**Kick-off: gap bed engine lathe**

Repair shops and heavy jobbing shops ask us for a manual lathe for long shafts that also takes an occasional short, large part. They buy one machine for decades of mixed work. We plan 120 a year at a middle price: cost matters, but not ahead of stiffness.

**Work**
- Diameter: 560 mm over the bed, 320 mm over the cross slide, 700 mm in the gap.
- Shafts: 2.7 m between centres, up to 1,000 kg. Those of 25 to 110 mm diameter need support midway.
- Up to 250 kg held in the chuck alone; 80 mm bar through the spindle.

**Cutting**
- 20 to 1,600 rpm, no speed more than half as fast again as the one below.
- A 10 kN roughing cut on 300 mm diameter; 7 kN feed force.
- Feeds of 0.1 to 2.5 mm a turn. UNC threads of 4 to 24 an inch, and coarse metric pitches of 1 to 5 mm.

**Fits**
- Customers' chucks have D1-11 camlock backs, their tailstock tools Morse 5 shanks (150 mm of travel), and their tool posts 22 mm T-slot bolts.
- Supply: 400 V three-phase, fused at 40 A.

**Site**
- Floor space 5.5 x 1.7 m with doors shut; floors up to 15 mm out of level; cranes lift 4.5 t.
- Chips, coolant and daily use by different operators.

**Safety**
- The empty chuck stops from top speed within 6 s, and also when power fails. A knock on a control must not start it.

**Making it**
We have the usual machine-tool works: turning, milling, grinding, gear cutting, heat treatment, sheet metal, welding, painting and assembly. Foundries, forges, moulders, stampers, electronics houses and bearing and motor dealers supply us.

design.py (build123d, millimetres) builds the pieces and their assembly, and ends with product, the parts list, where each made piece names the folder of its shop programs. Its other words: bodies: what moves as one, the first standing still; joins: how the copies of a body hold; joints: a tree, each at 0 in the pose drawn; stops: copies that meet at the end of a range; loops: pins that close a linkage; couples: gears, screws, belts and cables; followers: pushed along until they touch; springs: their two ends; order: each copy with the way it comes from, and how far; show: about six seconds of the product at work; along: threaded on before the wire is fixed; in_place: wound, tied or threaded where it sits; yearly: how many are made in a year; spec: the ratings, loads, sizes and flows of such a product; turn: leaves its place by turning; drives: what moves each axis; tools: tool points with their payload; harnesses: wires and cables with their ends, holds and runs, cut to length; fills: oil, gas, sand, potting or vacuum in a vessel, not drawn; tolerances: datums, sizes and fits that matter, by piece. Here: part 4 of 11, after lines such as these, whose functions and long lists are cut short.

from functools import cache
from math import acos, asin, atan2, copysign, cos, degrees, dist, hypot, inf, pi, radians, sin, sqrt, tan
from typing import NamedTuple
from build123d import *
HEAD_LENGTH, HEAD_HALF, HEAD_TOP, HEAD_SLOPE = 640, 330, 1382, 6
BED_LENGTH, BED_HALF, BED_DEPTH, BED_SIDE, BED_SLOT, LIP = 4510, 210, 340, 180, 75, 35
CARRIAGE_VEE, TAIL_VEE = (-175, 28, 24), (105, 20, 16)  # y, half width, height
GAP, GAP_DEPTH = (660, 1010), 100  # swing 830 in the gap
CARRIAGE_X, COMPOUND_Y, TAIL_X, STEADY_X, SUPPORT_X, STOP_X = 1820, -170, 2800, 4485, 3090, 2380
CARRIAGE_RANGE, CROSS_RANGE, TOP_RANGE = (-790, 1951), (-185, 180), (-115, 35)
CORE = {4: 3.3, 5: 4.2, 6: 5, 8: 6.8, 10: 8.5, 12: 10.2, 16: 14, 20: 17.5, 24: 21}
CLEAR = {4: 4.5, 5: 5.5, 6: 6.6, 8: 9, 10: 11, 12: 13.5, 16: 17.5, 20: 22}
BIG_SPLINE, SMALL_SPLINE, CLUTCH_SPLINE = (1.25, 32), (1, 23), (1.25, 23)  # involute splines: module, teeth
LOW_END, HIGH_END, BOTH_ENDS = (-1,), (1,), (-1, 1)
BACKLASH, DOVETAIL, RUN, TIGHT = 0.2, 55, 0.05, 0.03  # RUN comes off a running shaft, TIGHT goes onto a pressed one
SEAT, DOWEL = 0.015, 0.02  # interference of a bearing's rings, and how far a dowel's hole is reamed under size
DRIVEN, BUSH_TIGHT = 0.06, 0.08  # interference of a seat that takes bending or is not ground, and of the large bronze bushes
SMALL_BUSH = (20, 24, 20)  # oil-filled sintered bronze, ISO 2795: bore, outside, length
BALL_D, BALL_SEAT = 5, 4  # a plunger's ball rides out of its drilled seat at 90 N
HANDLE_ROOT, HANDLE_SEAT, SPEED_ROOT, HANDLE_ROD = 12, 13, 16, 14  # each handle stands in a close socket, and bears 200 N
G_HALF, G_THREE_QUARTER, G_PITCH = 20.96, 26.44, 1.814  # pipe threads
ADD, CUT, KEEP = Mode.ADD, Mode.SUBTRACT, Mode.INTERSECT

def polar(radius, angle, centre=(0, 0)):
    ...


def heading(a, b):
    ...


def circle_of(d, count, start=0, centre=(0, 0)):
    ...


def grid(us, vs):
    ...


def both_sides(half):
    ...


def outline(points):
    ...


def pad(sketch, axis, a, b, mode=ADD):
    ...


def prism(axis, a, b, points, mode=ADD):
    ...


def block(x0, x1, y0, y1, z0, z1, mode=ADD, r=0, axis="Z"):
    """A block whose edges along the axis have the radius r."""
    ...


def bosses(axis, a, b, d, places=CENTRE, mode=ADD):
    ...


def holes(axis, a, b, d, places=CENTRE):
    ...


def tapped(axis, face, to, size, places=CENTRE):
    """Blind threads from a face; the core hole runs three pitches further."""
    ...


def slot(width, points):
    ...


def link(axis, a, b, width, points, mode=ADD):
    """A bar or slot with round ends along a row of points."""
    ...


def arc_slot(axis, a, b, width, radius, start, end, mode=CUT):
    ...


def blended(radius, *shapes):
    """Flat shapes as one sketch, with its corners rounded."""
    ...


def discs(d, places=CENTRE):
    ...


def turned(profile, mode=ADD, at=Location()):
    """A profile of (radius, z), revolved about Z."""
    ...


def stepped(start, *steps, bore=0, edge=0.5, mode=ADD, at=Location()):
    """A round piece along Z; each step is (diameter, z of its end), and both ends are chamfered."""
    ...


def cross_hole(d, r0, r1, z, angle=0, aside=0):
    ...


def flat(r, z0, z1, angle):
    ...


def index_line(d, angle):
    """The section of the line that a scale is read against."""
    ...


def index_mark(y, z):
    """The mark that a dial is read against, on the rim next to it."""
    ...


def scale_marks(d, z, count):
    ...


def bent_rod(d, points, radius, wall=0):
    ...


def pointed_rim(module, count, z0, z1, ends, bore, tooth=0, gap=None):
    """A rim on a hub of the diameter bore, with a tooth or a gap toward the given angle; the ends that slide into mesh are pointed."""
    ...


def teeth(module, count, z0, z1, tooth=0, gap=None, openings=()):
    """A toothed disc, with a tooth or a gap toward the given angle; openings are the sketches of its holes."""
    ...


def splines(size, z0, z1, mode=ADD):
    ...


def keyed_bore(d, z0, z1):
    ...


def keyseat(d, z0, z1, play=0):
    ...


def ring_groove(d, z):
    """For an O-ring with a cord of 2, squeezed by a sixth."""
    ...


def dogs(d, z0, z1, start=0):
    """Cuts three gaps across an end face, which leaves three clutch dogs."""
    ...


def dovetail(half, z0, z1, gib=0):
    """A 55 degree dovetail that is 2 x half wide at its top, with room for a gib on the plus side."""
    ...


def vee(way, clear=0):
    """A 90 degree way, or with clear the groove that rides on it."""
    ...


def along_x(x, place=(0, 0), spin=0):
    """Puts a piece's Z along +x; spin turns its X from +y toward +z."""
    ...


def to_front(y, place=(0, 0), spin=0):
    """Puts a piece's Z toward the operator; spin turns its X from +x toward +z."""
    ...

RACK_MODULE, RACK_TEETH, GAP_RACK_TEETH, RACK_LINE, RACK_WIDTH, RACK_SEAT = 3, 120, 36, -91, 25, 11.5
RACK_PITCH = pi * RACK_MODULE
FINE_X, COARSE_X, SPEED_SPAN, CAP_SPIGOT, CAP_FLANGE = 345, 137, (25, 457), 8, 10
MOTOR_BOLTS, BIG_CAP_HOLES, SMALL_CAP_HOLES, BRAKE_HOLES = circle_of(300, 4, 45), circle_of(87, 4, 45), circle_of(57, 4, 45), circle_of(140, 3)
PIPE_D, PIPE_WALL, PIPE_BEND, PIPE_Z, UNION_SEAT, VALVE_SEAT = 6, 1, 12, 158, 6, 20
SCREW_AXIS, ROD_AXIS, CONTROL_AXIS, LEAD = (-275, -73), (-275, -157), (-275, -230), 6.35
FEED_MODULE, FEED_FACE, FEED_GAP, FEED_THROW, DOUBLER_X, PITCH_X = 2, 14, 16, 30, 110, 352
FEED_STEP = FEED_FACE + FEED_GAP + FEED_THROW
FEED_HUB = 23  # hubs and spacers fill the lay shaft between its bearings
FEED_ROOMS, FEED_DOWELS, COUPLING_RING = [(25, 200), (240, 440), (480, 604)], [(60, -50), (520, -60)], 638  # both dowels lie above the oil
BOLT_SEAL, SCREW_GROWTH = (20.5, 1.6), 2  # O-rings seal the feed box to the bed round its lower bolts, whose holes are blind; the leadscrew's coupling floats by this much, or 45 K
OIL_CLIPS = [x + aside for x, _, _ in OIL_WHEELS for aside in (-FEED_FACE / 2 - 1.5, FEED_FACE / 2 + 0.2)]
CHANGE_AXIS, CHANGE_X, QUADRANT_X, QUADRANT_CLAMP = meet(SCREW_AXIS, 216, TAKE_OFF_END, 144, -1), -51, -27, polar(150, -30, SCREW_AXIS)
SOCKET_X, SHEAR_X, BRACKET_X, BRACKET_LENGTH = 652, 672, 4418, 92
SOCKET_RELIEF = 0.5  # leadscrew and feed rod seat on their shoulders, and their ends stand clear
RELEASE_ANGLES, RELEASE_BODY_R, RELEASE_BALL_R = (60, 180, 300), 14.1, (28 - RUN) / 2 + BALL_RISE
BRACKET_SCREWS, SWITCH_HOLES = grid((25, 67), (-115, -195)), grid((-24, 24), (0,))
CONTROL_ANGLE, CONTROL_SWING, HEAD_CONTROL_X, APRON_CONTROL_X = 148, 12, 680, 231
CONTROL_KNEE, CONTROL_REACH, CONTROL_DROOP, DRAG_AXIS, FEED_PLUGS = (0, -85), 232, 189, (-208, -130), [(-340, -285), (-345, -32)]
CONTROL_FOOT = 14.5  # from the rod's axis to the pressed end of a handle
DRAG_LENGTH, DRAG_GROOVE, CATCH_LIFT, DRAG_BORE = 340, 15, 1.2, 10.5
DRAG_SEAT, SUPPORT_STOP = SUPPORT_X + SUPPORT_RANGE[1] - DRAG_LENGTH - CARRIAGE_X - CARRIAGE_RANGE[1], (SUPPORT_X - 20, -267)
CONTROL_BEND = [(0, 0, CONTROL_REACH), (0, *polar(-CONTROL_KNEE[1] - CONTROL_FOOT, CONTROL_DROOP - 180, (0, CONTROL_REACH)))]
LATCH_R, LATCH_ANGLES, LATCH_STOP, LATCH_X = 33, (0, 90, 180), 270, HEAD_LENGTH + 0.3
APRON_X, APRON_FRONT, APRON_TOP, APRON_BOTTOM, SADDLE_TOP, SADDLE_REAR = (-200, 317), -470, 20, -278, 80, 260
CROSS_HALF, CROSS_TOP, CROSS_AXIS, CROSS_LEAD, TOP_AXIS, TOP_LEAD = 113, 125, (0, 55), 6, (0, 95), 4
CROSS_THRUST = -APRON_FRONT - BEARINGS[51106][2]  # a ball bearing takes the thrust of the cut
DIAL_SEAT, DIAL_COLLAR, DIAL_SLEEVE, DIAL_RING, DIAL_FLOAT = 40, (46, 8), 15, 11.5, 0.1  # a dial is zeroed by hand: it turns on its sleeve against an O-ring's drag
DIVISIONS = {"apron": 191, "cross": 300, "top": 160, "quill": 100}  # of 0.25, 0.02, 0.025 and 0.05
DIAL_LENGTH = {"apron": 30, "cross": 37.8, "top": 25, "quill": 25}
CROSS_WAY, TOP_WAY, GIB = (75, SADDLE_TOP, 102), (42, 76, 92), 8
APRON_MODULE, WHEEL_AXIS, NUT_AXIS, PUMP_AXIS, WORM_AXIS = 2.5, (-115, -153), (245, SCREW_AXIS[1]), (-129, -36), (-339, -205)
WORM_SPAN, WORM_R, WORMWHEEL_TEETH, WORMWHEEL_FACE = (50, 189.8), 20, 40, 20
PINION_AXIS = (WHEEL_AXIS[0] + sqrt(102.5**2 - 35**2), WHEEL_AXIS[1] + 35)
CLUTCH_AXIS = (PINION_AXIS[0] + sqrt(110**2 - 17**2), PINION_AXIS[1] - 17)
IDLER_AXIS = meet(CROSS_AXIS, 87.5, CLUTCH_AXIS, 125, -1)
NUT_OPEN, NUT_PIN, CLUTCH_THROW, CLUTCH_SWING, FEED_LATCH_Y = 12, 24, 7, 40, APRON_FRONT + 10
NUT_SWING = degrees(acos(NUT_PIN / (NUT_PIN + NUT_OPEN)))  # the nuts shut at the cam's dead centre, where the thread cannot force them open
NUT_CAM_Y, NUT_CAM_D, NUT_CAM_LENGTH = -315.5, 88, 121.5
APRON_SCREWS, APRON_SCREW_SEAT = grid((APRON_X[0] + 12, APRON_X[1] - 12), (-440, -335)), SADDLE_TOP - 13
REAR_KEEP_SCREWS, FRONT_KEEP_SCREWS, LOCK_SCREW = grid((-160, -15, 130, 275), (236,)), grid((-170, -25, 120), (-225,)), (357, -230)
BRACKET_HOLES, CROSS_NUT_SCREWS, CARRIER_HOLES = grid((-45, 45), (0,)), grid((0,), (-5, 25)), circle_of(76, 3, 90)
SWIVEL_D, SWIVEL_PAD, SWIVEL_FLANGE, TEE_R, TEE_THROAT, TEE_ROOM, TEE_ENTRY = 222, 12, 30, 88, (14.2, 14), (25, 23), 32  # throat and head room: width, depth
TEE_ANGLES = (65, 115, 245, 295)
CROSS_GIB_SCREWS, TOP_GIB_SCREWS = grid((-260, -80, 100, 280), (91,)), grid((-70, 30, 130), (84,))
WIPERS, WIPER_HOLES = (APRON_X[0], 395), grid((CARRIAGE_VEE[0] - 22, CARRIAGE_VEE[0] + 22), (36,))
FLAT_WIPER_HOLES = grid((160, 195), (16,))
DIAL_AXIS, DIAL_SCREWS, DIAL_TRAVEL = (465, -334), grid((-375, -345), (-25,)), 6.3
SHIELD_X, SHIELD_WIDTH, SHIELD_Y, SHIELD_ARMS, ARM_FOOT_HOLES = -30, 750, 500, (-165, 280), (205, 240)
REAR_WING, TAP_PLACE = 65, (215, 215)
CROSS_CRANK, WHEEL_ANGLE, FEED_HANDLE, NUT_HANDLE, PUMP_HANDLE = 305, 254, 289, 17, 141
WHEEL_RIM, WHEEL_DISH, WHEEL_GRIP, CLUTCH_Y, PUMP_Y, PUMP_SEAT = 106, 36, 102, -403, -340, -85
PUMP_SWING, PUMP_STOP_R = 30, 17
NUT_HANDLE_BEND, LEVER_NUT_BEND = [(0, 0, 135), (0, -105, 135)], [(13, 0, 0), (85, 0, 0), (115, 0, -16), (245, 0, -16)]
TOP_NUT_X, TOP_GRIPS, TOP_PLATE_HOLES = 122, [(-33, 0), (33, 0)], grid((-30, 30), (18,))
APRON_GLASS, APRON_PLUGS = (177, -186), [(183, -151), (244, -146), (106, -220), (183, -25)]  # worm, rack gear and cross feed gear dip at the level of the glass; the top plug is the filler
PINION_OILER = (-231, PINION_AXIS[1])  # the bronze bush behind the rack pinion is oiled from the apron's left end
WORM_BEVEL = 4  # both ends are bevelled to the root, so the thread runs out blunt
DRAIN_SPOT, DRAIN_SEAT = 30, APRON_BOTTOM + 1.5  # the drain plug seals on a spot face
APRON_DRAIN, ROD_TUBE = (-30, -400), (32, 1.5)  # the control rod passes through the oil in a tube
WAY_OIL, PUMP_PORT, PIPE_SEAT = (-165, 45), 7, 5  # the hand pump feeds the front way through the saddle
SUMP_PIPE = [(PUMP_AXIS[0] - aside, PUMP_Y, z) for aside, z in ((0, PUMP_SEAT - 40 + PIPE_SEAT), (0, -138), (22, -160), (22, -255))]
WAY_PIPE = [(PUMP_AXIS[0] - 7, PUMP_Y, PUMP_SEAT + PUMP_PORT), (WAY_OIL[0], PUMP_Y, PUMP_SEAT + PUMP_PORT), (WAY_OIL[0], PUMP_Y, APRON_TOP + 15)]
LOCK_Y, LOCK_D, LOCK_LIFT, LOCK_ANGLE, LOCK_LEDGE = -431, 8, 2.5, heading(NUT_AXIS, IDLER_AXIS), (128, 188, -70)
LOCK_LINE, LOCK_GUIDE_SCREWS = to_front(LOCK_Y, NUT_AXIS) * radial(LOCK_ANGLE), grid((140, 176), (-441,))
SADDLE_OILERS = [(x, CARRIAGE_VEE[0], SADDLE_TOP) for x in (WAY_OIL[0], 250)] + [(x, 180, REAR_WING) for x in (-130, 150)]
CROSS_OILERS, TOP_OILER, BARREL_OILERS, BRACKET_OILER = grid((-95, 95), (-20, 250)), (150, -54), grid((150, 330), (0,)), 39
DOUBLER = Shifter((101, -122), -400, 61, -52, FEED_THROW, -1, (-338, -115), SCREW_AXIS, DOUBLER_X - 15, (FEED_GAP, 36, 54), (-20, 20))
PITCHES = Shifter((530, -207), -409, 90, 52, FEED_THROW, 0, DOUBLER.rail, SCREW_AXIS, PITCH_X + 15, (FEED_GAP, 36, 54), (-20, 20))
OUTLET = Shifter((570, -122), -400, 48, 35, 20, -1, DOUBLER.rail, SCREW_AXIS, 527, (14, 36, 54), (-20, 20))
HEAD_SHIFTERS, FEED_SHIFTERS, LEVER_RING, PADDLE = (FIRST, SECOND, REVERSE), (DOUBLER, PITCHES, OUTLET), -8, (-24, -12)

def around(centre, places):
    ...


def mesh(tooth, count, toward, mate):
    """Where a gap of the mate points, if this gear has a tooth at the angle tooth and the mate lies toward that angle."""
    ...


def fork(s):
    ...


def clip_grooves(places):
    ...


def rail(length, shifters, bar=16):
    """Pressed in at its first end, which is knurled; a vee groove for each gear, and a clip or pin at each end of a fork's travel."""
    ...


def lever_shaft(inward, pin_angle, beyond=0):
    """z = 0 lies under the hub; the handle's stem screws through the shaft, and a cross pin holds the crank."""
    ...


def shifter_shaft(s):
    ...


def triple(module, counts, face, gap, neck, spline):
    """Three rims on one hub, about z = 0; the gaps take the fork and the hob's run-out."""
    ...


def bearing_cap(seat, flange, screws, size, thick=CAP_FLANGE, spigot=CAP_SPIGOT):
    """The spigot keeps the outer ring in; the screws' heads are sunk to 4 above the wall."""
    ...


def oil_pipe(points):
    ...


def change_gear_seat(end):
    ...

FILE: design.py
def make_quadrant_cap():
    with BuildPart() as p:
        bearing_cap(42, 73, SMALL_CAP_HOLES, 6)
        stepped(CAP_FLANGE, (44, 12), (40 - RUN, -QUADRANT_X), edge=0)
        stepped(-CAP_SPIGOT, (21, 19), (30, -QUADRANT_X), edge=0, mode=CUT)
    return p.part


def make_feed_input_shaft():
    with BuildPart() as p:
        stepped(CHANGE_X, (20 - RUN, CAP_SPIGOT), (20 + SEAT, 214))
        splines(SMALL_SPLINE, 20, 202)
        change_gear_seat(CHANGE_X)
    return p.part


def make_feed_lay_shaft():
    with BuildPart() as p:
        stepped(CAP_SPIGOT, (20 + SEAT, 454))
        splines(SMALL_SPLINE, 20, 442)
    return p.part


def make_feed_output_shaft():
    with BuildPart() as p:
        stepped(226, (20 + SEAT, 570), (15 - RUN, 595))
        splines(SMALL_SPLINE, 238, 570)
    return p.part


def make_doubler_cluster():
    with BuildPart() as p:
        triple(FEED_MODULE, (28, 56, 42), FEED_FACE, FEED_GAP, DOUBLER.groove[1], SMALL_SPLINE)
    return p.part


def make_pitch_cluster():
    with BuildPart() as p:
        triple(FEED_MODULE, (36, 48, 42), FEED_FACE, FEED_GAP, PITCHES.groove[1], SMALL_SPLINE)
    return p.part


def feed_gear(count, ends, before=0, after=0):
    """A hub ends in a step that bears only on a bearing's inner ring."""
    half = FEED_FACE / 2
    stepped(-half - before, (28, 2 - half - before), (32, half + after - 2), (28, half + after), edge=0)
    splines(SMALL_SPLINE, -half - before, half + after, CUT)
    add(pointed_rim(FEED_MODULE, count, -half, half, ends, 28, gap=0))


def make_feed_gear_28():
    with BuildPart() as p:
        feed_gear(28, BOTH_ENDS)
    return p.part


def make_feed_gear_36():
    with BuildPart() as p:
        feed_gear(36, BOTH_ENDS)
    return p.part


@cache
def make_feed_gear_42():
    with BuildPart() as p:
        feed_gear(42, LOW_END, after=FEED_HUB)
    return p.part


def make_feed_gear_48():
    with BuildPart() as p:
        feed_gear(48, HIGH_END, before=PITCH_X - DOUBLER_X - 3 * FEED_STEP - FEED_HUB)
    return p.part


def make_feed_gear_56():
    with BuildPart() as p:
        feed_gear(56, HIGH_END, before=FEED_HUB)
    return p.part


@cache
def make_oil_wheel(count):
    with BuildPart() as p:
        teeth(FEED_MODULE, count, -FEED_FACE / 2, FEED_FACE / 2, gap=0)
        holes("Z", -FEED_FACE / 2, FEED_FACE / 2, 16)
    return p.part


def make_oil_wheel_axle():
    with BuildPart() as p:
        rail(508, [])
        clip_grooves(OIL_CLIPS)
    return p.part


@cache
def make_feed_spacer():
    with BuildPart() as p:
        stepped(0, (30, FEED_STEP - FEED_FACE), bore=25)
    return p.part


def make_slip_gear():
    with BuildPart() as p:  # meshes with the feed rod's gear, or its dogs take the leadscrew
        stepped(-21, (36, 7), (54, 15), (40, 23), edge=0)
        holes("Z", 15, 23, 26)
        dogs(40, 15, 23)
        splines(SMALL_SPLINE, -21, 23, CUT)
        add(pointed_rim(FEED_MODULE, 34, -21, -7, LOW_END, 36))
    return p.part


def make_feed_rod_gear():
    with BuildPart() as p:
        bosses("Z", 0, 34, 33)
        splines(SMALL_SPLINE, 0, 34, CUT)
        add(pointed_rim(FEED_MODULE, 50, 8, 22, HIGH_END, 33, gap=0))
    return p.part


def rod_socket():
    ring_groove(40, COUPLING_RING)
    holes("Z", SOCKET_X - SOCKET_RELIEF, 690, 28)


def make_leadscrew_coupling():
    with BuildPart() as coupling:
        face = 562.2 + SCREW_GROWTH
        stepped(face, (40 - RUN, 645.2 + SCREW_GROWTH), (56, 690))
        stepped(face, (26, face + 8), (15, face + 36), edge=0, mode=CUT)
        dogs(40, face, face + 8, 60)
        rod_socket()
        cross_hole(6, -28, 28, SHEAR_X, 90)
    return coupling.part


def make_feed_rod_coupling():
    with BuildPart() as p:
        stepped(466, (20 + SEAT, 512), (32, 600), (40 - RUN, 645.2), (56, 690))
        splines(SMALL_SPLINE, 478, 498)
        rod_socket()
        for angle in RELEASE_ANGLES:
            cross_hole(8, 12, 28, SHEAR_X, angle)
    return p.part


@cache
def make_coupling_bush():
    with BuildPart() as p:
        stepped(-36, (48 + BUSH_TIGHT, 0), (60, 5), bore=40)
        stepped(-21, (50, -6), bore=46, edge=0, mode=CUT)  # oil groove
        cross_hole(4, 0, 24, -18, 270)
    return p.part


@cache
def make_shear_pin():
    with BuildPart() as p:  # its necks shear at 60 N m, twice what the heaviest threading cut takes
        stepped(-28, (6 + TIGHT, -15), (3.5, -13), (6 + TIGHT, 13), (3.5, 15), (6 + TIGHT, 28))
    return p.part


def make_feed_rail():
    with BuildPart() as p:
        rail(620, FEED_SHIFTERS)
    return p.part


def make_doubler_fork():
    with BuildPart() as p:
        fork(DOUBLER)
    return p.part


def make_pitch_fork():
    with BuildPart() as p:
        fork(PITCHES)
    return p.part


def make_outlet_fork():
    with BuildPart() as p:
        fork(OUTLET)
    return p.part


@cache
def make_selector_shaft():
    with BuildPart() as p:  # cross-drilled for the crank of either lever on the feed box
        shifter_shaft(DOUBLER)
        cross_hole(6, -10, 10, 7 + OUTLET.face - OUTLET.crank_y, OUTLET.crank_angle + 90 - OUTLET.handle)
    return p.part


def make_pitch_knob_shaft():
    with BuildPart() as p:
        inward = PITCHES.crank_y - PITCHES.face
        stepped(-inward, (20 - RUN, 23))
        ring_groove(20, LEVER_RING)
        cross_hole(6, -10, 10, 13)
        cross_hole(6, -10, 10, 7 - inward, 90)
    return p.part


# ---------------------------------------------------------------- the three long shafts
def make_leadscrew():
    with BuildPart() as p:
        stepped(SOCKET_X, (28 - RUN, 690), (36, 720), (44, BRACKET_X - 25), (35, BRACKET_X), (30, BRACKET_X + 11), (30 - RUN, BRACKET_X + 67), (30, BRACKET_X + 90), edge=1)
        cross_hole(6, -14, 14, SHEAR_X, 90)
    return p.part


def make_feed_rod():
    with BuildPart() as p:
        stepped(SOCKET_X, (28 - RUN, 690), (32 - RUN, BRACKET_X - 0.3), (25 - RUN, BRACKET_X + 70), edge=1)
        link("X", 12, 17, 8.1, [(0, SOCKET_X), (0, BRACKET_X - 20)], CUT)
        for angle in RELEASE_ANGLES:
            cross_hole(BALL_SEAT, 10, 14, SHEAR_X, angle)
    return p.part


def make_control_rod():
    with BuildPart() as p:
        stepped(-25, (20 - RUN, HEAD_LENGTH + 0.3), (28 - RUN, BRACKET_X - 0.3), (20 - RUN, BRACKET_X + 70), edge=1)
        block(10, 15, -4.05, 4.05, HEAD_LENGTH, BRACKET_X, CUT)
        block(7, 11, -10, 10, -25, -3, CUT)  # flat for the switch
    return p.part


def make_end_bracket():
    with BuildPart() as p:
        prism("X", 0, BRACKET_LENGTH, [(-BED_SIDE, -40), (-214, -40, 10), (-214, -14), (-316, -14, 22), (-316, -268, 14), (-290, -268, 10), (-290, -305, 10), (-214, -305), (-214, -275, 10), (-BED_SIDE, -275)])
        stepped(0, (47, 11), (30, 67), (47, 78), (56, BRACKET_LENGTH), edge=0, mode=CUT, at=along_x(0, SCREW_AXIS))  # seats for 51106
        holes("X", 0, BRACKET_LENGTH, 25, [ROD_AXIS])
        holes("X", 0, BRACKET_LENGTH, 20, [CONTROL_AXIS])
        holes("Y", -316, -BED_SIDE, CLEAR[12], BRACKET_SCREWS)
        holes("Y", -316, -BED_SIDE - 62, 20, BRACKET_SCREWS)
        holes("Y", -316, SCREW_AXIS[0], 6, [(BRACKET_OILER, z) for _, z in (SCREW_AXIS, ROD_AXIS, CONTROL_AXIS)])
    return p.part


def make_rod_support():
    with BuildPart() as p:  # rides on the bed's lower flange and cradles the leadscrew
        prism("X", -15, 15, [(-212, -66, 6), (-314, -66, 8), (-314, -262, 25), (-235, -262, 6), (-215, -282), (-183, -282), (-183, -255), (-198, -240, 6), (-198, -104), (-212, -100, 6)])
        link("X", -15, 15, 44.2, [SCREW_AXIS, (SCREW_AXIS[0], 0)], CUT)
        holes("X", -15, 15, 32.1, [ROD_AXIS])
        holes("X", -15, 15, 40, [CONTROL_AXIS])
        holes("X", -15, 15, 10, [DRAG_AXIS])
    return p.part


def make_drag_rod():
    with BuildPart() as rod:
        tip = -DRAG_LENGTH
        turned([(0, tip), (2, tip), (5, tip + 8), (5, 14.5), (4.5, 15), (0, 15)])
        stepped(tip + DRAG_GROOVE - 2.25, (12, tip + DRAG_GROOVE + 2.25), bore=10 - 2 * CATCH_LIFT, edge=0, mode=CUT)
    return rod.part


def control_hub(angle):
    """A dog screw stands in the control rod's keyway."""
    holes("Z", -70, 46, 28)
    cross_hole(8, 0, 28, 16)
    cross_hole(HANDLE_ROD - DRIVEN, 0, 29, 16, angle)


def make_head_control_hub():
    with BuildPart() as p:
        face = LATCH_X - HEAD_CONTROL_X
        stepped(face, (82, face + 16), (56, 32), edge=1)
        control_hub(CONTROL_ANGLE - 5)
        holes("Z", face, face + 16, 8, [polar(LATCH_R, angle) for angle in LATCH_ANGLES])
        arc_slot("Z", face, face + 10.5, 10.1, LATCH_R, LATCH_STOP - CONTROL_SWING, LATCH_STOP + CONTROL_SWING)
    return p.part


def make_apron_control_hub():
    with BuildPart() as p:
        stepped(0, (56, 32), (46 - RUN, 46), edge=1)
        control_hub(270)
    return p.part


def make_support_control_hub():
    with BuildPart() as p:
        stepped(-62, (40 - RUN, 0), (56, 31.8), edge=2)
        control_hub(CONTROL_ANGLE + 8)
    return p.part


def make_control_collar():
    with BuildPart() as p:
        stepped(0, (60, 31), bore=40, edge=2)
        cross_hole(8, 0, 31, 16, 120)
    return p.part


@cache
def make_control_handle():
    with BuildPart() as p:
        stepped(CONTROL_FOOT, (HANDLE_ROD, 228), (8, 242))
    return p.part


def make_apron_control_handle():
    with BuildPart() as p:  # from the knob to the hub
        stepped(-14, (8, 0), edge=0)
        bent_rod(HANDLE_ROD, [(0, 0, 0), *CONTROL_BEND], 30)
    return p.part


def make_control_switch():
    with BuildPart() as p:  # its cams are set to trip 6 degrees each side of neutral, half of the rod's swing
        block(-32, 32, -26, 26, 0, 6, r=5)
        block(-18, 18, -26, 44, 0, 70, r=4)
        stepped(69, (12, 82), edge=1)
        holes("Z", 0, 30, 28.1)
        holes("Z", 0, 6, CLEAR[6], SWITCH_HOLES)
    return p.part


def make_control_switch_rotor():
    with BuildPart() as p:
        stepped(4, (28, 29.8))
        holes("Z", 4, 26, 20)
        block(7, 11, -8, 8, 4, 26)
    return p.part


# ---------------------------------------------------------------- saddle and slides
def saddle_casting():
    x0, x1 = APRON_X
    prism("X", x0, x1, [(APRON_FRONT, APRON_TOP), (-238, APRON_TOP), (-238, 4), (-140, 4), (-140, SADDLE_TOP, 6), (APRON_FRONT, SADDLE_TOP, 8)])
    prism("X", x1, WIPERS[1], [(-300, APRON_TOP), (-208, APRON_TOP), (-208, 4), (-140, 4), (-140, 70, 6), (-300, 70, 20)])
    block(180, x1, -240, -220, 0, APRON_TOP, CUT)
    block(x0, 150, -238, -BED_HALF - 1, -LIP - RUN, 5)
    prism("X", x0, x1, [(145, 0), (BED_HALF + 1, 0), (BED_HALF + 1, -LIP - RUN), (SADDLE_REAR, -LIP - RUN), (SADDLE_REAR, REAR_WING, 6), (145, REAR_WING, 6)])
    block(-CROSS_HALF, CROSS_HALF, -150, SADDLE_REAR, APRON_TOP, SADDLE_TOP)
    block(-CROSS_HALF, CROSS_HALF, -145, 70, 4, APRON_TOP)
    neck = dovetail(*CROSS_WAY)[1][0]
    block(-neck, neck, APRON_FRONT, APRON_FRONT + 10, APRON_TOP, SADDLE_TOP)
    prism("Y", APRON_FRONT, SADDLE_REAR, dovetail(*CROSS_WAY))
    prism("X", x0, WIPERS[1], vee(CARRIAGE_VEE, 2), CUT)
    block(-24, 24, CROSS_RANGE[0] - 20, CROSS_RANGE[1] + 40, 32, 105, CUT, r=6)  # the nut's channel ends the cross travel
    block(-40, 90, -386, -326, APRON_TOP, 46, CUT, r=10)  # room for the cross feed idler

def make_saddle():
    with BuildPart() as p:
        x0, x1 = APRON_X
        saddle_casting()
        stepped(-235, (32, 328), (52, -APRON_FRONT), edge=0, mode=CUT, at=to_front(0, CROSS_AXIS))
        holes("Z", APRON_TOP, SADDLE_TOP, CLEAR[12], APRON_SCREWS)
        holes("Z", APRON_SCREW_SEAT, SADDLE_TOP, 20, APRON_SCREWS)
        holes("Z", APRON_TOP, 70, CLEAR[16], [LOCK_SCREW])
        tapped("Z", -LIP - RUN, -LIP + 20, 10, REAR_KEEP_SCREWS)
        tapped("Z", -LIP - RUN, -LIP + 16, 8, FRONT_KEEP_SCREWS)
        tapped("Y", APRON_FRONT, APRON_FRONT + 18, 10, around(CROSS_AXIS, BRACKET_HOLES))
        tapped("Z", REAR_WING, REAR_WING - 24, 10, grid(SHIELD_ARMS, ARM_FOOT_HOLES))
        tapped("Z", REAR_WING, REAR_WING - 20, 12, [TAP_PLACE])
        tapped("X", x0, x0 + 12, 6, WIPER_HOLES + FLAT_WIPER_HOLES)
        tapped("X", WIPERS[1], WIPERS[1] - 12, 6, WIPER_HOLES)
        tapped("X", x1, x1 - 12, 6, FLAT_WIPER_HOLES)
        holes("Z", 0, SADDLE_TOP, 6, [place[:2] for place in SADDLE_OILERS])
        holes("Z", APRON_TOP, WAY_OIL[1], PIPE_D + 0.1, [(WAY_OIL[0], PUMP_Y)])
        holes("Y", APRON_FRONT, CARRIAGE_VEE[0] + 6, CORE[8], [WAY_OIL])
        holes("Y", APRON_FRONT, APRON_FRONT + 14, 8, [WAY_OIL])
    return p.part


def make_rear_keep_plate():
    with BuildPart() as p:
        block(*APRON_X, BED_SIDE + 4, SADDLE_REAR, -15, 0, r=3)
        holes("Z", -15, 0, CLEAR[10], REAR_KEEP_SCREWS)
    return p.part


def make_front_keep_plate():
    with BuildPart() as p:
        block(APRON_X[0], 150, -238, -BED_SIDE - 6, -12, 0, r=3)
        holes("Z", -12, 0, CLEAR[8], FRONT_KEEP_SCREWS)
    return p.part


def make_carriage_clamp():
    with BuildPart() as p:
        prism("X", -30, 30, [(-20, -50), (44, -50), (44, -LIP - RUN), (19, -LIP - RUN), (19, APRON_TOP - 1), (-12, APRON_TOP - 1), (-12, APRON_TOP), (-20, APRON_TOP)])
        holes("Z", -50, APRON_TOP, 16)
    return p.part


@cache
def make_vee_wiper():
    with BuildPart() as p:
        y = CARRIAGE_VEE[0]
        block(0, 6, y - 33, y + 33, 4, 46, r=3, axis="X")
        prism("X", 0, 6, vee(CARRIAGE_VEE, 0.2), CUT)
        holes("X", 0, 6, CLEAR[6], WIPER_HOLES)
    return p.part


@cache
def make_flat_wiper():
    with BuildPart() as p:
        block(0, 6, 146, BED_HALF, 0, 28, r=3, axis="X")
        holes("X", 0, 6, CLEAR[6], FLAT_WIPER_HOLES)
    return p.part


def slide_groove(way):
    half, z0, z1 = way
    return dovetail(half + 0.03 + 0.5 / tan(radians(DOVETAIL)), z0, z1 + 0.5, GIB + 0.5)


def gib(axis, a, b, way, screws):
    """A strip along the dovetail, with flat-bottomed seats for its screws."""
    half, z0, z1 = way
    foot = half + 0.03 - (z1 - z0 - 0.3) / tan(radians(DOVETAIL))
    prism(axis, a, b, [(foot, z0 + 0.3), (foot + GIB, z0 + 0.3), (half + 0.03 + GIB, z1), (half + 0.03, z1)])
    holes("X" if axis == "Y" else "Y", gib_seat(way), half + 20, 8, screws)


def gib_seat(way):
    half, z0, z1 = way
    return round(half + GIB - 3.5 - (z1 - z0) / 2 / tan(radians(DOVETAIL)))


def tee_slot():
    (throat, lip), (room, floor) = TEE_THROAT, TEE_ROOM
    return around((TEE_R, 0), both_sides([(room / 2, -floor), (room / 2, -lip), (throat / 2, -lip), (throat / 2, 1)]))


def swivel_core():
    turned([(30, 0), (68, 0), (66, 50, 6), (32, 50, 6)], CUT)


def make_cross_slide():
    with BuildPart() as p:
        prism("Y", -300, 315, both_sides([(CROSS_HALF, SADDLE_TOP), (CROSS_HALF, CROSS_TOP, 3)]))
        prism("Y", -300, 315, slide_groove(CROSS_WAY), CUT)
        seat = Pos(0, COMPOUND_Y, CROSS_TOP + SWIVEL_PAD)
        stepped(-SWIVEL_PAD - 3, (SWIVEL_D - 2, 0), edge=0, at=seat)
        turned(tee_slot(), CUT, seat)
        stepped(-11, (50, 0), edge=0, mode=CUT, at=seat)
        stepped(-40, (TEE_ENTRY, -TEE_THROAT[1]), edge=0, mode=CUT, at=seat * Pos(0, TEE_R))  # the bolts go in from below
        prism("Z", CROSS_TOP + 2, CROSS_TOP + SWIVEL_PAD, around((0, COMPOUND_Y), index_line(SWIVEL_D - 2, 270)), CUT)
        holes("X", 70, CROSS_HALF, 8, CROSS_GIB_SCREWS)
        holes("Z", 100, CROSS_TOP, CLEAR[10], CROSS_NUT_SCREWS)
        holes("Z", CROSS_TOP - 11, CROSS_TOP, 17, CROSS_NUT_SCREWS)
        holes("Z", SADDLE_TOP, CROSS_TOP, 6, CROSS_OILERS)
    return p.part


def make_cross_gib():
    with BuildPart() as p:
        gib("Y", -300, 315, CROSS_WAY, CROSS_GIB_SCREWS)
    return p.part


def make_cross_nut():
    with BuildPart() as p:  # Tr30x6, left hand
        block(-22, 22, -20, 40, 34, CROSS_WAY[2] + 0.5, r=7)
        holes("Y", -20, 40, 30, [CROSS_AXIS])
        tapped("Z", CROSS_WAY[2] + 0.5, 82, 10, CROSS_NUT_SCREWS)
    return p.part


def make_cross_screw():
    with BuildPart() as p:
        stepped(-228, (30, CROSS_THRUST - 12), (51, CROSS_THRUST), (30, CROSS_THRUST + 10.5), (20 - RUN, 573.6))
        teeth(APRON_MODULE, 18, 332, 348, gap=heading(CROSS_AXIS, IDLER_AXIS) - CROSS_CRANK)
        keyseat(20, 548, 566)
        tapped("Z", 573.6, 558, 8)
    return p.part


def make_cross_bracket():
    with BuildPart() as p:
        block(-60, 60, -30, 23, 0, 18, r=10)
        bosses("Z", 18, 24, 44)
        stepped(24, (112, 36), edge=1)
        holes("Z", 0, 36, 20)
        holes("Z", 0, 18, CLEAR[10], BRACKET_HOLES)
        holes("Z", 14, 36, 17, BRACKET_HOLES)
        index_mark(56, 36)
    return p.part


def dial(d, name):
    length, (collar, wide) = DIAL_LENGTH[name], DIAL_COLLAR
    turned([(DIAL_SEAT / 2, 2 * DIAL_FLOAT), (d / 2, 2 * DIAL_FLOAT), (d / 2, 0.6 * length), (0.42 * d, length - DIAL_FLOAT), (DIAL_SEAT / 2, length - DIAL_FLOAT)])
    holes("Z", 0, length - DIAL_SLEEVE + wide + DIAL_FLOAT, collar)
    scale_marks(d, 0, DIVISIONS[name])


@cache
def make_dial_sleeve():
    with BuildPart() as sleeve:
        collar, wide = DIAL_COLLAR
        stepped(0, (collar - RUN, wide), (DIAL_SEAT - RUN, DIAL_SLEEVE), bore=20)
        ring_groove(DIAL_SEAT, DIAL_RING)
        cross_hole(6, 0, collar / 2, wide / 2, 180)
    return sleeve.part


def make_cross_dial():
    with BuildPart() as p:
        dial(110, "cross")
    return p.part


def make_top_dial():
    with BuildPart() as p:
        dial(58, "top")
    return p.part


def make_apron_dial():
    with BuildPart() as p:
        dial(148, "apron")
    return p.part


def make_quill_dial():
    with BuildPart() as p:
        dial(92, "quill")
    return p.part


def cross_crank_casting():
    stepped(0, (66, 30), edge=4)
    link("Z", 8, 26, 20, [(-62, 0), (62, 0)])
    bosses("Z", 4, 30, 30, [(62, 0)])
    with Locations((-66, 0, 17)):
        Sphere(15)


def make_cross_crank():
    with BuildPart() as p:
        cross_crank_casting()
        keyed_bore(20, 0, 30)
        holes("Z", 4, 30, 10, [(62, 0)])
    return p.part


@cache
def make_grip():
    with BuildPart() as p:
        turned([(0, -14), (5, -14), (5, 0), (8, 0), (7, 18, 20), (12.5, 72, 60), (10, 98, 7), (0, 98)])
    return p.part


@cache
def make_small_grip():
    with BuildPart() as p:
        turned([(0, -10), (3 + TIGHT / 2, -10), (3 + TIGHT / 2, 0), (4.5, 0), (6.5, 55, 5), (0, 55)])
    return p.part


def swivel_casting():
    block(-126, 145, -65, 65, SWIVEL_FLANGE, TOP_WAY[1], r=6)
    holes("Z", SWIVEL_FLANGE, SWIVEL_FLANGE + 22, 58, [polar(TEE_R, angle) for angle in TEE_ANGLES])  # room for the spanner
    stepped(SWIVEL_PAD - 10, (50 - RUN, SWIVEL_PAD), (SWIVEL_D, SWIVEL_FLANGE), edge=1)
    swivel_core()


def make_swivel():
    with BuildPart() as p:
        swivel_casting()
        prism("X", -126, 145, dovetail(*TOP_WAY))
        holes("Z", SWIVEL_PAD, SWIVEL_FLANGE, CLEAR[12], [polar(TEE_R, angle) for angle in TEE_ANGLES])
        block(-126, 145, -12, 12, 82, 95, CUT)
        block(TOP_NUT_X - 17, 155, -16 - RUN, 16 + RUN, 62, 95, CUT, r=6)
        stepped(SWIVEL_FLANGE, (17, 43), (CLEAR[10], 62), edge=0, mode=CUT, at=Pos(TOP_NUT_X, 0))
        scale_marks(SWIVEL_D, SWIVEL_PAD, 360)
    return p.part


def make_top_slide():
    with BuildPart() as p:
        deck, seat, slot_x = TOP_WAY[1], 145, -38
        prism("Y", -65, 65, [(-126, deck), (275, deck), (275, 131, 8), (45, 131), (45, seat, 2), (-126, seat, 2)])
        prism("X", -126, 275, slide_groove(TOP_WAY), CUT)
        block(TOP_NUT_X - 17 - TOP_RANGE[1], TOP_NUT_X + 17 - TOP_RANGE[0], -18, 18, deck, 113, CUT, r=6)  # the nut's pocket ends the travel
        block(50, 100, -12, 12, deck, 108, CUT, r=6)
        prism("Y", -65, 65, around((slot_x, seat), both_sides([(19, -38), (19, -22), (11, -22), (11, 0)])), CUT)  # T-slot 22
        block(245, 275, -14, 14, deck, 109, CUT)
        tapped("X", 275, 261, 6, around(TOP_AXIS, TOP_PLATE_HOLES))
        holes("Y", 38, 65, 8, TOP_GIB_SCREWS)
        holes("Z", deck, seat, 6, [TOP_OILER])
    return p.part


def make_top_end_plate():
    with BuildPart() as p:
        block(-42, 42, -18, 32, 0, 10, r=8)
        bosses("Z", -8, 0, 28 - RUN)
        holes("Z", -8, 10, 20)
        holes("Z", 0, 10, CLEAR[6], TOP_PLATE_HOLES)
        holes("Z", 4, 10, 11, TOP_PLATE_HOLES)
        index_mark(32, 10)
    return p.part


def make_top_gib():
    with BuildPart() as p:
        gib("X", -126, 200, TOP_WAY, TOP_GIB_SCREWS)
    return p.part


def make_top_nut():
    with BuildPart() as p:  # Tr20x4
        block(-17, 17, -16, 16, 62, 111, r=6)
        tapped("Z", 62, 76, 10)
        holes("X", -17, 17, 20, [TOP_AXIS])
    return p.part


def make_top_screw():
    with BuildPart() as p:
        stepped(58, (20, 257), (27, 266.8), (20 - RUN, 324))
        cross_hole(6, -10, 10, 317, 90)
    return p.part


def make_top_crank():
    with BuildPart() as p:
        pad(blended(6, discs(36), slot(16, TOP_GRIPS)), "Z", 0, 14)
        holes("Z", 0, 14, 20)
        holes("Z", 0, 14, 6, TOP_GRIPS)
        cross_hole(6 - DOWEL, -18, 18, 7, 90)
    return p.part


# ---------------------------------------------------------------- apron
def half_nut_guide(play=0):
    return around((NUT_AXIS[0], 0), both_sides([(37 - play, -315), (48 - play, -253), (44 - play, -247 - play)]))


def apron_casting():
    (x0, x1), floor = APRON_X, APRON_BOTTOM + 14
    prism("Y", APRON_FRONT, -222, [(x0, APRON_TOP), (x0, APRON_BOTTOM, 30), (x1, APRON_BOTTOM, 12), (x1, APRON_TOP)])
    turned([(0, 0), (150, 0), (142, 5), (58, 5), (55, 10), (0, 10)], at=to_front(APRON_FRONT, WHEEL_AXIS))  # swell round the handwheel
    prism("Y", APRON_FRONT - 10, -222, [(x0, APRON_TOP), (x0, APRON_BOTTOM, 30), (x1, APRON_BOTTOM, 12), (x1, APRON_TOP)], KEEP)
    block(x0 + 24, 190, -450, -322, floor, APRON_TOP, CUT, r=3)  # gear room
    block(x0 + 24, 190, -305, -240, floor, APRON_TOP, CUT, r=3)  # room of the long shafts
    block(160, 190, -330, -300, floor, APRON_TOP, CUT)
    block(180, x1 - 24, -450, -315, -125, APRON_TOP, CUT, r=3)  # room of the half nuts' cam
    block(180, x1 - 24, -450, -365, floor, -120, CUT, r=3)
    block(x0, 180, -240, -222, -62, APRON_TOP, CUT)
    block(25, 49.8, -357, -320, floor, -187)  # lug of the worm's axle
    block(DRAG_SEAT - 15, x1, -230, DRAG_AXIS[0] + 14, DRAG_AXIS[1] - 22, DRAG_AXIS[1] + 22, r=4, axis="X")  # socket of the drag rod
    bosses("Y", -249, -239, 66, [PINION_AXIS])
    block(110, 149.8, -306, -239, floor, -132)  # cheek of the sleeve gear
    block(PUMP_AXIS[0] - 18, PUMP_AXIS[0] + 18, -358, -320, -125, PUMP_SEAT)
    block(-60, 0, -330, -300, floor, floor + 30, CUT)  # oil way
    block(205, x1 - 24, -370, -328, floor, -235, CUT)
    block(205, x1 - 24, -370, -312, -180, -135, CUT)
    holes("X", 49.8, 190, 50, [WORM_AXIS])
    block(*LOCK_LEDGE[:2], -451, -420, LOCK_LEDGE[2] - 16, LOCK_LEDGE[2])


def make_apron():
    with BuildPart() as p:
        x0, x1 = APRON_X
        apron_casting()
        prism("Z", NUT_AXIS[1] - 36 - NUT_OPEN, APRON_TOP, half_nut_guide(), CUT)
        block(APRON_CONTROL_X - 0.2, APRON_CONTROL_X + 46.2, -312, -222, APRON_BOTTOM, -198, CUT)
        holes("X", x0, x1, 48, [SCREW_AXIS])
        holes("X", x0, x1, 33, [ROD_AXIS])
        holes("X", x0, x1, ROD_TUBE[0] + 2 * RUN, [CONTROL_AXIS])
        stepped(APRON_BOTTOM, (DRAIN_SPOT, DRAIN_SEAT), (G_HALF, APRON_BOTTOM + 14), edge=0, mode=CUT, at=Pos(*APRON_DRAIN))
        holes("X", 25, x1, 20, [WORM_AXIS])
        holes("X", x0, 150, 56, [ROD_AXIS])
        holes("X", APRON_CONTROL_X, x1, 56, [CONTROL_AXIS])
        holes("Y", -480, -450, 52, [WHEEL_AXIS])
        holes("Y", -480, -305, 20, [WHEEL_AXIS, PUMP_AXIS])
        holes("Y", -480, -450, 20, [NUT_AXIS, IDLER_AXIS])
        holes("Y", -480, APRON_FRONT, 52, [PUMP_AXIS])
        holes("Y", APRON_FRONT, -450, 6 - DOWEL, [polar(-PUMP_STOP_R, PUMP_HANDLE, PUMP_AXIS)])
        holes("Y", -322, -305, 16, [IDLER_AXIS])
        holes("Y", -480, -305, 14, [CLUTCH_AXIS])
        holes("Y", -322, -305, 30, [PINION_AXIS])
        holes("Y", -260, -222, 48, [PINION_AXIS])
        holes("X", x0, PINION_AXIS[0], 6, [PINION_OILER])
        holes("Y", -468, -450, 20, [PINION_AXIS])
        holes("Z", -125, PUMP_SEAT, 20, [(PUMP_AXIS[0], PUMP_Y)])
        holes("Y", APRON_FRONT, -450, G_THREE_QUARTER, [APRON_GLASS])
        holes("Y", APRON_FRONT, -450, G_HALF, APRON_PLUGS)
        tapped("Y", -480, -464, 8, around(WHEEL_AXIS, CARRIER_HOLES))
        tapped("Z", APRON_TOP, APRON_TOP - 36, 12, APRON_SCREWS)
        tapped("X", x1, x1 - 17, 10, DIAL_SCREWS)
        stepped(DRAG_SEAT, (DRAG_BORE, x1 - 7), (16, x1), edge=0, mode=CUT, at=along_x(0, DRAG_AXIS))
        holes("Z", DRAG_AXIS[1] - 22, DRAG_AXIS[1] + 22, 8, [(DRAG_SEAT + DRAG_GROOVE, DRAG_AXIS[0])])
        holes("Z", IDLER_AXIS[1], APRON_TOP, 8, [(IDLER_AXIS[0], FEED_LATCH_Y)])  # for the plungers of feed lever and half nuts
        holes("X", x1 - 24, x1, 8, [(NUT_CAM_Y - 7, NUT_AXIS[1])])
        holes("Z", LOCK_LEDGE[2] - 16, LOCK_LEDGE[2], 6, LOCK_GUIDE_SCREWS)
    return p.part


def make_wheel_carrier():
    with BuildPart() as p:
        stepped(-33.7, (52 - RUN, 0), (148, 12), bore=20, edge=1)
        holes("Z", 0, 12, CLEAR[8], CARRIER_HOLES)
        holes("Z", 3.5, 12, 14, CARRIER_HOLES)
        index_mark(74, 12)
    return p.part


def make_handwheel_shaft():
    with BuildPart() as p:
        stepped(306, (20 - RUN, 322.2), (26, 446), (20 - RUN, 562))
        teeth(APRON_MODULE, 18, 426, 446, gap=mesh(0, 64, heading(PINION_AXIS, WHEEL_AXIS), 18) - WHEEL_ANGLE)
        keyseat(20, 530, 548)
        tapped("Z", 562, 546, 8)
    return p.part


def handwheel_casting():
    stepped(0, (50, 40), edge=3)
    with Locations((0, 0, WHEEL_DISH)):
        Torus(WHEEL_RIM, 10)
    for angle in (0, 120, 240):
        spoke = Rot(0, 0, angle) * (Plane.XZ * outline([(20, 12), (WHEEL_RIM, WHEEL_DISH - 5), (WHEEL_RIM, WHEEL_DISH + 5), (20, 26)]))
        extrude(spoke, 8, both=True)
    bosses("Z", WHEEL_DISH - 12, WHEEL_DISH + 12, 26, [(WHEEL_GRIP, 0)])


@cache
def make_handwheel():
    with BuildPart() as p:
        handwheel_casting()
        holes("Z", WHEEL_DISH - 12, WHEEL_DISH + 12, 10, [(WHEEL_GRIP, 0)])
        keyed_bore(20, 0, 40)
    return p.part


def make_rack_pinion():
    with BuildPart() as p:
        stepped(207, (46, 216.8), (40 - RUN, 258), (30 - RUN, 420), (20 - RUN, 466))
        teeth(RACK_MODULE, 18, 182, 208, tooth=90 + degrees((CARRIAGE_X + PINION_AXIS[0] - GAP[1]) % RACK_PITCH / 27))
        splines(SMALL_SPLINE, 430, 449)
        cross_hole(8.5, 13, 16, 329.1, 90)
    return p.part


def make_pinion_collar():
    with BuildPart() as p:
        stepped(0, (50, 14), bore=30)
        cross_hole(8, 0, 25, 7, 90)
    return p.part


def make_rack_gear():
    with BuildPart() as p:
        bosses("Z", 0, 29.8, 40)
        splines(SMALL_SPLINE, 0, 30, CUT)
        teeth(APRON_MODULE, 64, 6, 26, openings=[discs(40)])
    return p.part


def make_sleeve_gear():
    with BuildPart() as p:
        stepped(0, (46 - RUN, 14), (50, 39.8))
        teeth(FEED_MODULE, 30, 22, 37, tooth=heading(ROD_AXIS, WORM_AXIS) - 90)
        holes("Z", 0, 40, 32)
        block(0, 19.3, -4, 4, 0, 40, CUT)
    return p.part


@cache
def make_apron_bush():
    with BuildPart() as p:  # one each for the sleeve gear, the hub on the control rod, and the feed rod where it enters, above the oil
        stepped(0, (56 + BUSH_TIGHT, 53.8), bore=33)
        holes("Z", 0, 14, 46)
    return p.part


def make_control_rod_tube():
    with BuildPart() as p:
        outside, wall = ROD_TUBE
        stepped(APRON_X[0], (outside, APRON_CONTROL_X - 1), bore=outside - 2 * wall, edge=0)
    return p.part


def make_worm():
    with BuildPart() as p:  # one start, right hand, 40 at the pitch line; z = 0 lies under the wheel
        m, lead, slope, end = APRON_MODULE, pi * APRON_MODULE, tan(radians(20)), WORM_SPAN[1] - CLUTCH_AXIS[0]
        stepped(WORM_SPAN[0] - CLUTCH_AXIS[0], (32, end))
        turned([(16, -2.5 * lead), (22.5, WORM_BEVEL - 2.5 * lead), (22.5, 2.5 * lead - WORM_BEVEL), (16, 2.5 * lead)])
        half = lambda r: lead / 4 + 0.25 + (r - 20) * slope
        section = Plane.XZ * outline([(20 - 1.25 * m, -half(20 - 1.25 * m)), (23, -half(23)), (23, half(23)), (20 - 1.25 * m, half(20 - 1.25 * m))])
        groove = sweep(section, Edge.make_helix(lead, lead, 20), is_frenet=True, mode=Mode.PRIVATE)
        for k in range(-3, 3):
            add(Pos(0, 0, k * lead) * groove, mode=CUT)
        teeth(FEED_MODULE, 50, end - 17.8, end - 2.8, gap=heading(WORM_AXIS, ROD_AXIS) - 90)
        holes("Z", -60, end, SMALL_BUSH[1])
    return p.part


def make_worm_axle():
    with BuildPart() as p:
        stepped(26, (20 - RUN, APRON_X[1] - 22), (20 + TIGHT, APRON_X[1]))
    return p.part


def worm_gap(z):
    """A gap of the wormwheel at the height z, as a hob of the worm's size generates it."""
    m, slope = APRON_MODULE, tan(radians(20))
    pitch, deepest = m * WORMWHEEL_TEETH / 2, sqrt((WORM_R + 1.25 * m) ** 2 - z**2)
    flanks = []
    for side in (-1, 1):
        points = []
        for y in (WORM_R - 1.5 * m, (WORM_R - 1.5 * m + deepest) / 2, deepest):
            r, reach = hypot(y, z), pitch + WORM_R - y
            x = side * (pi * m / 4 - (r - WORM_R) * slope) + m / 2 * atan2(z, y)
            touch = (y - WORM_R) / (side * slope * y / r + m / 2 * z / r**2)
            points.append((*polar(hypot(touch, reach), degrees(atan2(touch, reach) + (x - touch) / pitch)), z))
        flanks.append([*points, (*polar(reach, degrees(x / pitch)), z)])
    with BuildLine(mode=Mode.PRIVATE) as gap:
        ThreePointArc(*flanks[0][:3])
        Polyline(*flanks[0][2:], *flanks[1][:1:-1])
        ThreePointArc(*flanks[1][2::-1])
        Line(flanks[1][0], flanks[0][0])
    return Face(gap.wire())


def make_wormwheel():
    with BuildPart() as wheel:
        pitch, half = APRON_MODULE * WORMWHEEL_TEETH / 2, WORMWHEEL_FACE / 2
        stepped(-16.8, (42, -half), (2 * pitch + 3 * APRON_MODULE, half), (42, 12), edge=0)
        Torus(pitch + WORM_R, WORM_R - APRON_MODULE, mode=CUT)  # the throat wraps the worm, so the flanks meet along a line
        keyed_bore(25, -17, 12)
        gap = loft([worm_gap(k * (half + 0.5) / 2) for k in range(-2, 3)], mode=Mode.PRIVATE)
        with PolarLocations(0, WORMWHEEL_TEETH, 180 / WORMWHEEL_TEETH):
            add(gap, mode=CUT)
    return wheel.part


def make_clutch_sleeve_shaft():
    with BuildPart() as p:
        stepped(322.2, (25, 351), (25 - RUN, 449.8))
        splines(CLUTCH_SPLINE, 380.1, 425.9)
        holes("Z", 322, 450, 14)
        keyseat(25, 326, 348)
    return p.part


def make_clutch_axle():
    with BuildPart() as p:
        stepped(306, (14 - RUN, 452), (14 + TIGHT, -APRON_FRONT))
    return p.part


def make_cross_feed_gear():
    with BuildPart() as p:
        stepped(351.2, (52, 364), (50, 387), edge=0)
        stepped(351, (25, 380), (33, 387), edge=0, mode=CUT)
        dogs(50, 380, 387, 60)
        teeth(APRON_MODULE, 64, 364, 380, gap=heading(CLUTCH_AXIS, IDLER_AXIS), openings=[discs(50)])
    return p.part


def make_long_feed_pinion():
    with BuildPart() as p:
        stepped(419, (50, 446), (40, 449.8), edge=0)
        teeth(APRON_MODULE, 24, 426, 446, gap=mesh(0, 64, heading(PINION_AXIS, CLUTCH_AXIS), 24))
        stepped(419, (33, 426), (25, 450), edge=0, mode=CUT)
        dogs(50, 419, 426, 60)
    return p.part


def make_feed_clutch():
    with BuildPart() as p:
        stepped(-15, (54, -4), (42, 4), (54, 15))
        for z0, z1 in ((-15, -9), (9, 15)):
            holes("Z", z0, z1, 33)
            dogs(54, z0, z1)
        splines(CLUTCH_SPLINE, -15, 15, CUT)
    return p.part


def make_clutch_fork():
    with BuildPart() as p:  # a pin in the lever's shaft runs in the helical slot
        jaw = (CLUTCH_AXIS[0] - IDLER_AXIS[0], CLUTCH_AXIS[1] - IDLER_AXIS[1])
        reach, half = heading((0, 0), jaw), CLUTCH_THROW + 3.5
        link("Z", -3.9, 3.9, 28, [(0, 0), jaw])
        bosses("Z", -3.9, 3.9, 62, [jaw])
        link("Z", -4, 4, 42.4, [jaw, polar(50, reach, jaw)], CUT)
        bosses("Z", -15, 15, 34)
        holes("Z", -15, 15, 20)
        twist = 2 * half * CLUTCH_SWING / CLUTCH_THROW
        mouth = outline([polar(r, 90 - twist / 2 + a) for r, a in ((8, -31), (19, -22), (19, 22), (8, 31))])
        add(Solid.extrude_linear_with_rotation((Pos(0, 0, -half) * mouth).face(), (0, 0, 0), (0, 0, 2 * half), twist), mode=CUT)
    return p.part


def make_feed_lever_shaft():
    with BuildPart() as p:
        stepped(-170, (16 - RUN, -89.8), (20 - RUN, 23))
        stepped(-166.45, (18, -165.1), bore=12, edge=0, mode=CUT)
        for way in (-1, 0, 1):
            cross_hole(BALL_SEAT, 7, 10, APRON_FRONT - FEED_LATCH_Y, 90 - FEED_HANDLE + way * CLUTCH_SWING)
        cross_hole(10, -10, 10, 13)
        cross_hole(6 - DOWEL, -10, 10, APRON_FRONT - CLUTCH_Y, 90 - FEED_HANDLE)
        pin = APRON_FRONT - LOCK_Y
        flat(10 - LOCK_LIFT, pin - 6, pin + 6, LOCK_ANGLE + 180 - FEED_HANDLE)
    return p.part


def make_cross_idler():
    with BuildPart() as p:
        bosses("Z", 322.2, 380, 36)
        holes("Z", 322, 380, 16)
        teeth(APRON_MODULE, 36, 365, 380, tooth=heading(IDLER_AXIS, CLUTCH_AXIS), openings=[discs(36)])
        teeth(APRON_MODULE, 52, 332, 348, tooth=heading(IDLER_AXIS, CROSS_AXIS), openings=[discs(36)])
    return p.part


@cache
def make_half_nut():
    with BuildPart() as p:  # z = 0 is the leadscrew's axis when shut; a groove crosses the split at x = 0, so that two make one thread
        prism("Z", 0, 36, around((-NUT_AXIS[0], -SCREW_AXIS[0]), half_nut_guide(RUN)))
        holes("X", -50, 50, 44)  # its ridges are relieved at the split: open, they clear the screw by 2.5
        holes("Y", -40, -25, 10 - DOWEL, [(0, NUT_PIN)])
    return p.part


def make_nut_cam():
    with BuildPart() as p:  # its two slots lie level when the nuts are shut
        stepped(0, (NUT_CAM_D, 14), (36, 34), (28, NUT_CAM_LENGTH), bore=20)
        for side in (-1, 1):
            link("Z", 0, 10, 10.1, [(0, side * NUT_PIN), polar(side * (NUT_PIN + NUT_OPEN), 90 - NUT_SWING)], CUT)
        for angle in (-NUT_SWING, 0):
            cross_hole(BALL_SEAT, NUT_CAM_D / 2 - 3, NUT_CAM_D / 2, 7, angle)
        cross_hole(6 - DOWEL, -18, 18, 25, 90 - NUT_SWING)
        flat(14 - LOCK_LIFT, 108, 123, LOCK_ANGLE - NUT_SWING)
    return p.part


def make_interlock_pin():
    with BuildPart() as p:
        start, end, r = 14 - LOCK_LIFT, dist(NUT_AXIS, IDLER_AXIS) - 10.2, (LOCK_D - RUN) / 2
        turned([(0, start), (r, start, 3.5), (r, end, 3.5), (0, end)])
    return p.part


def make_interlock_guide():
    with BuildPart() as p:
        x0, x1, z = LOCK_LEDGE
        block(x0, x1, -448, -422, z, z + 30, r=3)
        stepped(0, (LOCK_D, 200), edge=0, mode=CUT, at=LOCK_LINE)
        holes("Z", z, z + 30, CLEAR[6], LOCK_GUIDE_SCREWS)
    return p.part


def make_sump_pipe():
    with BuildPart() as p:
        oil_pipe(SUMP_PIPE)
    return p.part


def make_way_pipe():
    with BuildPart() as p:
        oil_pipe(WAY_PIPE)
    return p.part


@cache
def make_nut_lever_shaft():
    with BuildPart() as p:
        lever_shaft(136.5, 90 - NUT_HANDLE, beyond=17)
        cross_hole(6, -10, 10, 14 + APRON_FRONT - PUMP_Y, 90 - PUMP_HANDLE)  # the same shaft serves the oil pump
    return p.part


def make_nut_handle():
    with BuildPart() as p:
        stepped(-8, (10, HANDLE_SEAT), (HANDLE_ROOT - 2 * RUN, 25), edge=0)
        bent_rod(HANDLE_ROD, [(0, 0, 25), *NUT_HANDLE_BEND], 22)
    return p.part


def make_pump_eccentric():
    with BuildPart() as p:
        bosses("Z", -7, 7, 44, [(-5, 0)])
        stepped(-17.8, (30, -7), (32, 9), (38, 21), (27, 109.8), edge=0)
        holes("Z", -18, 110, 20)
        cross_hole(6 - DOWEL, -19, 19, 14, 90)
    return p.part


def make_oil_pump_body():
    with BuildPart() as p:
        stepped(-40, (20, 1), bore=4)
        prism("Z", 0, 14, circle_of(24 / cos(radians(30)), 6, 30))
        holes("Z", -12.5, 14, 10 + RUN)
        holes("Z", -40, -40 + PIPE_SEAT, PIPE_D)
        cross_hole(PIPE_D, 7, 13, PUMP_PORT, 180)
        holes("Z", -12.5, PUMP_PORT + 1, 2, [(-7, 0)])
        cross_hole(1.6, 0, 7, -11.5, 180)
    return p.part


def make_oil_pump_plunger():
    with BuildPart() as p:
        stepped(-10, (10, PUMP_AXIS[1] - 22 - PUMP_SEAT), edge=1)
    return p.part
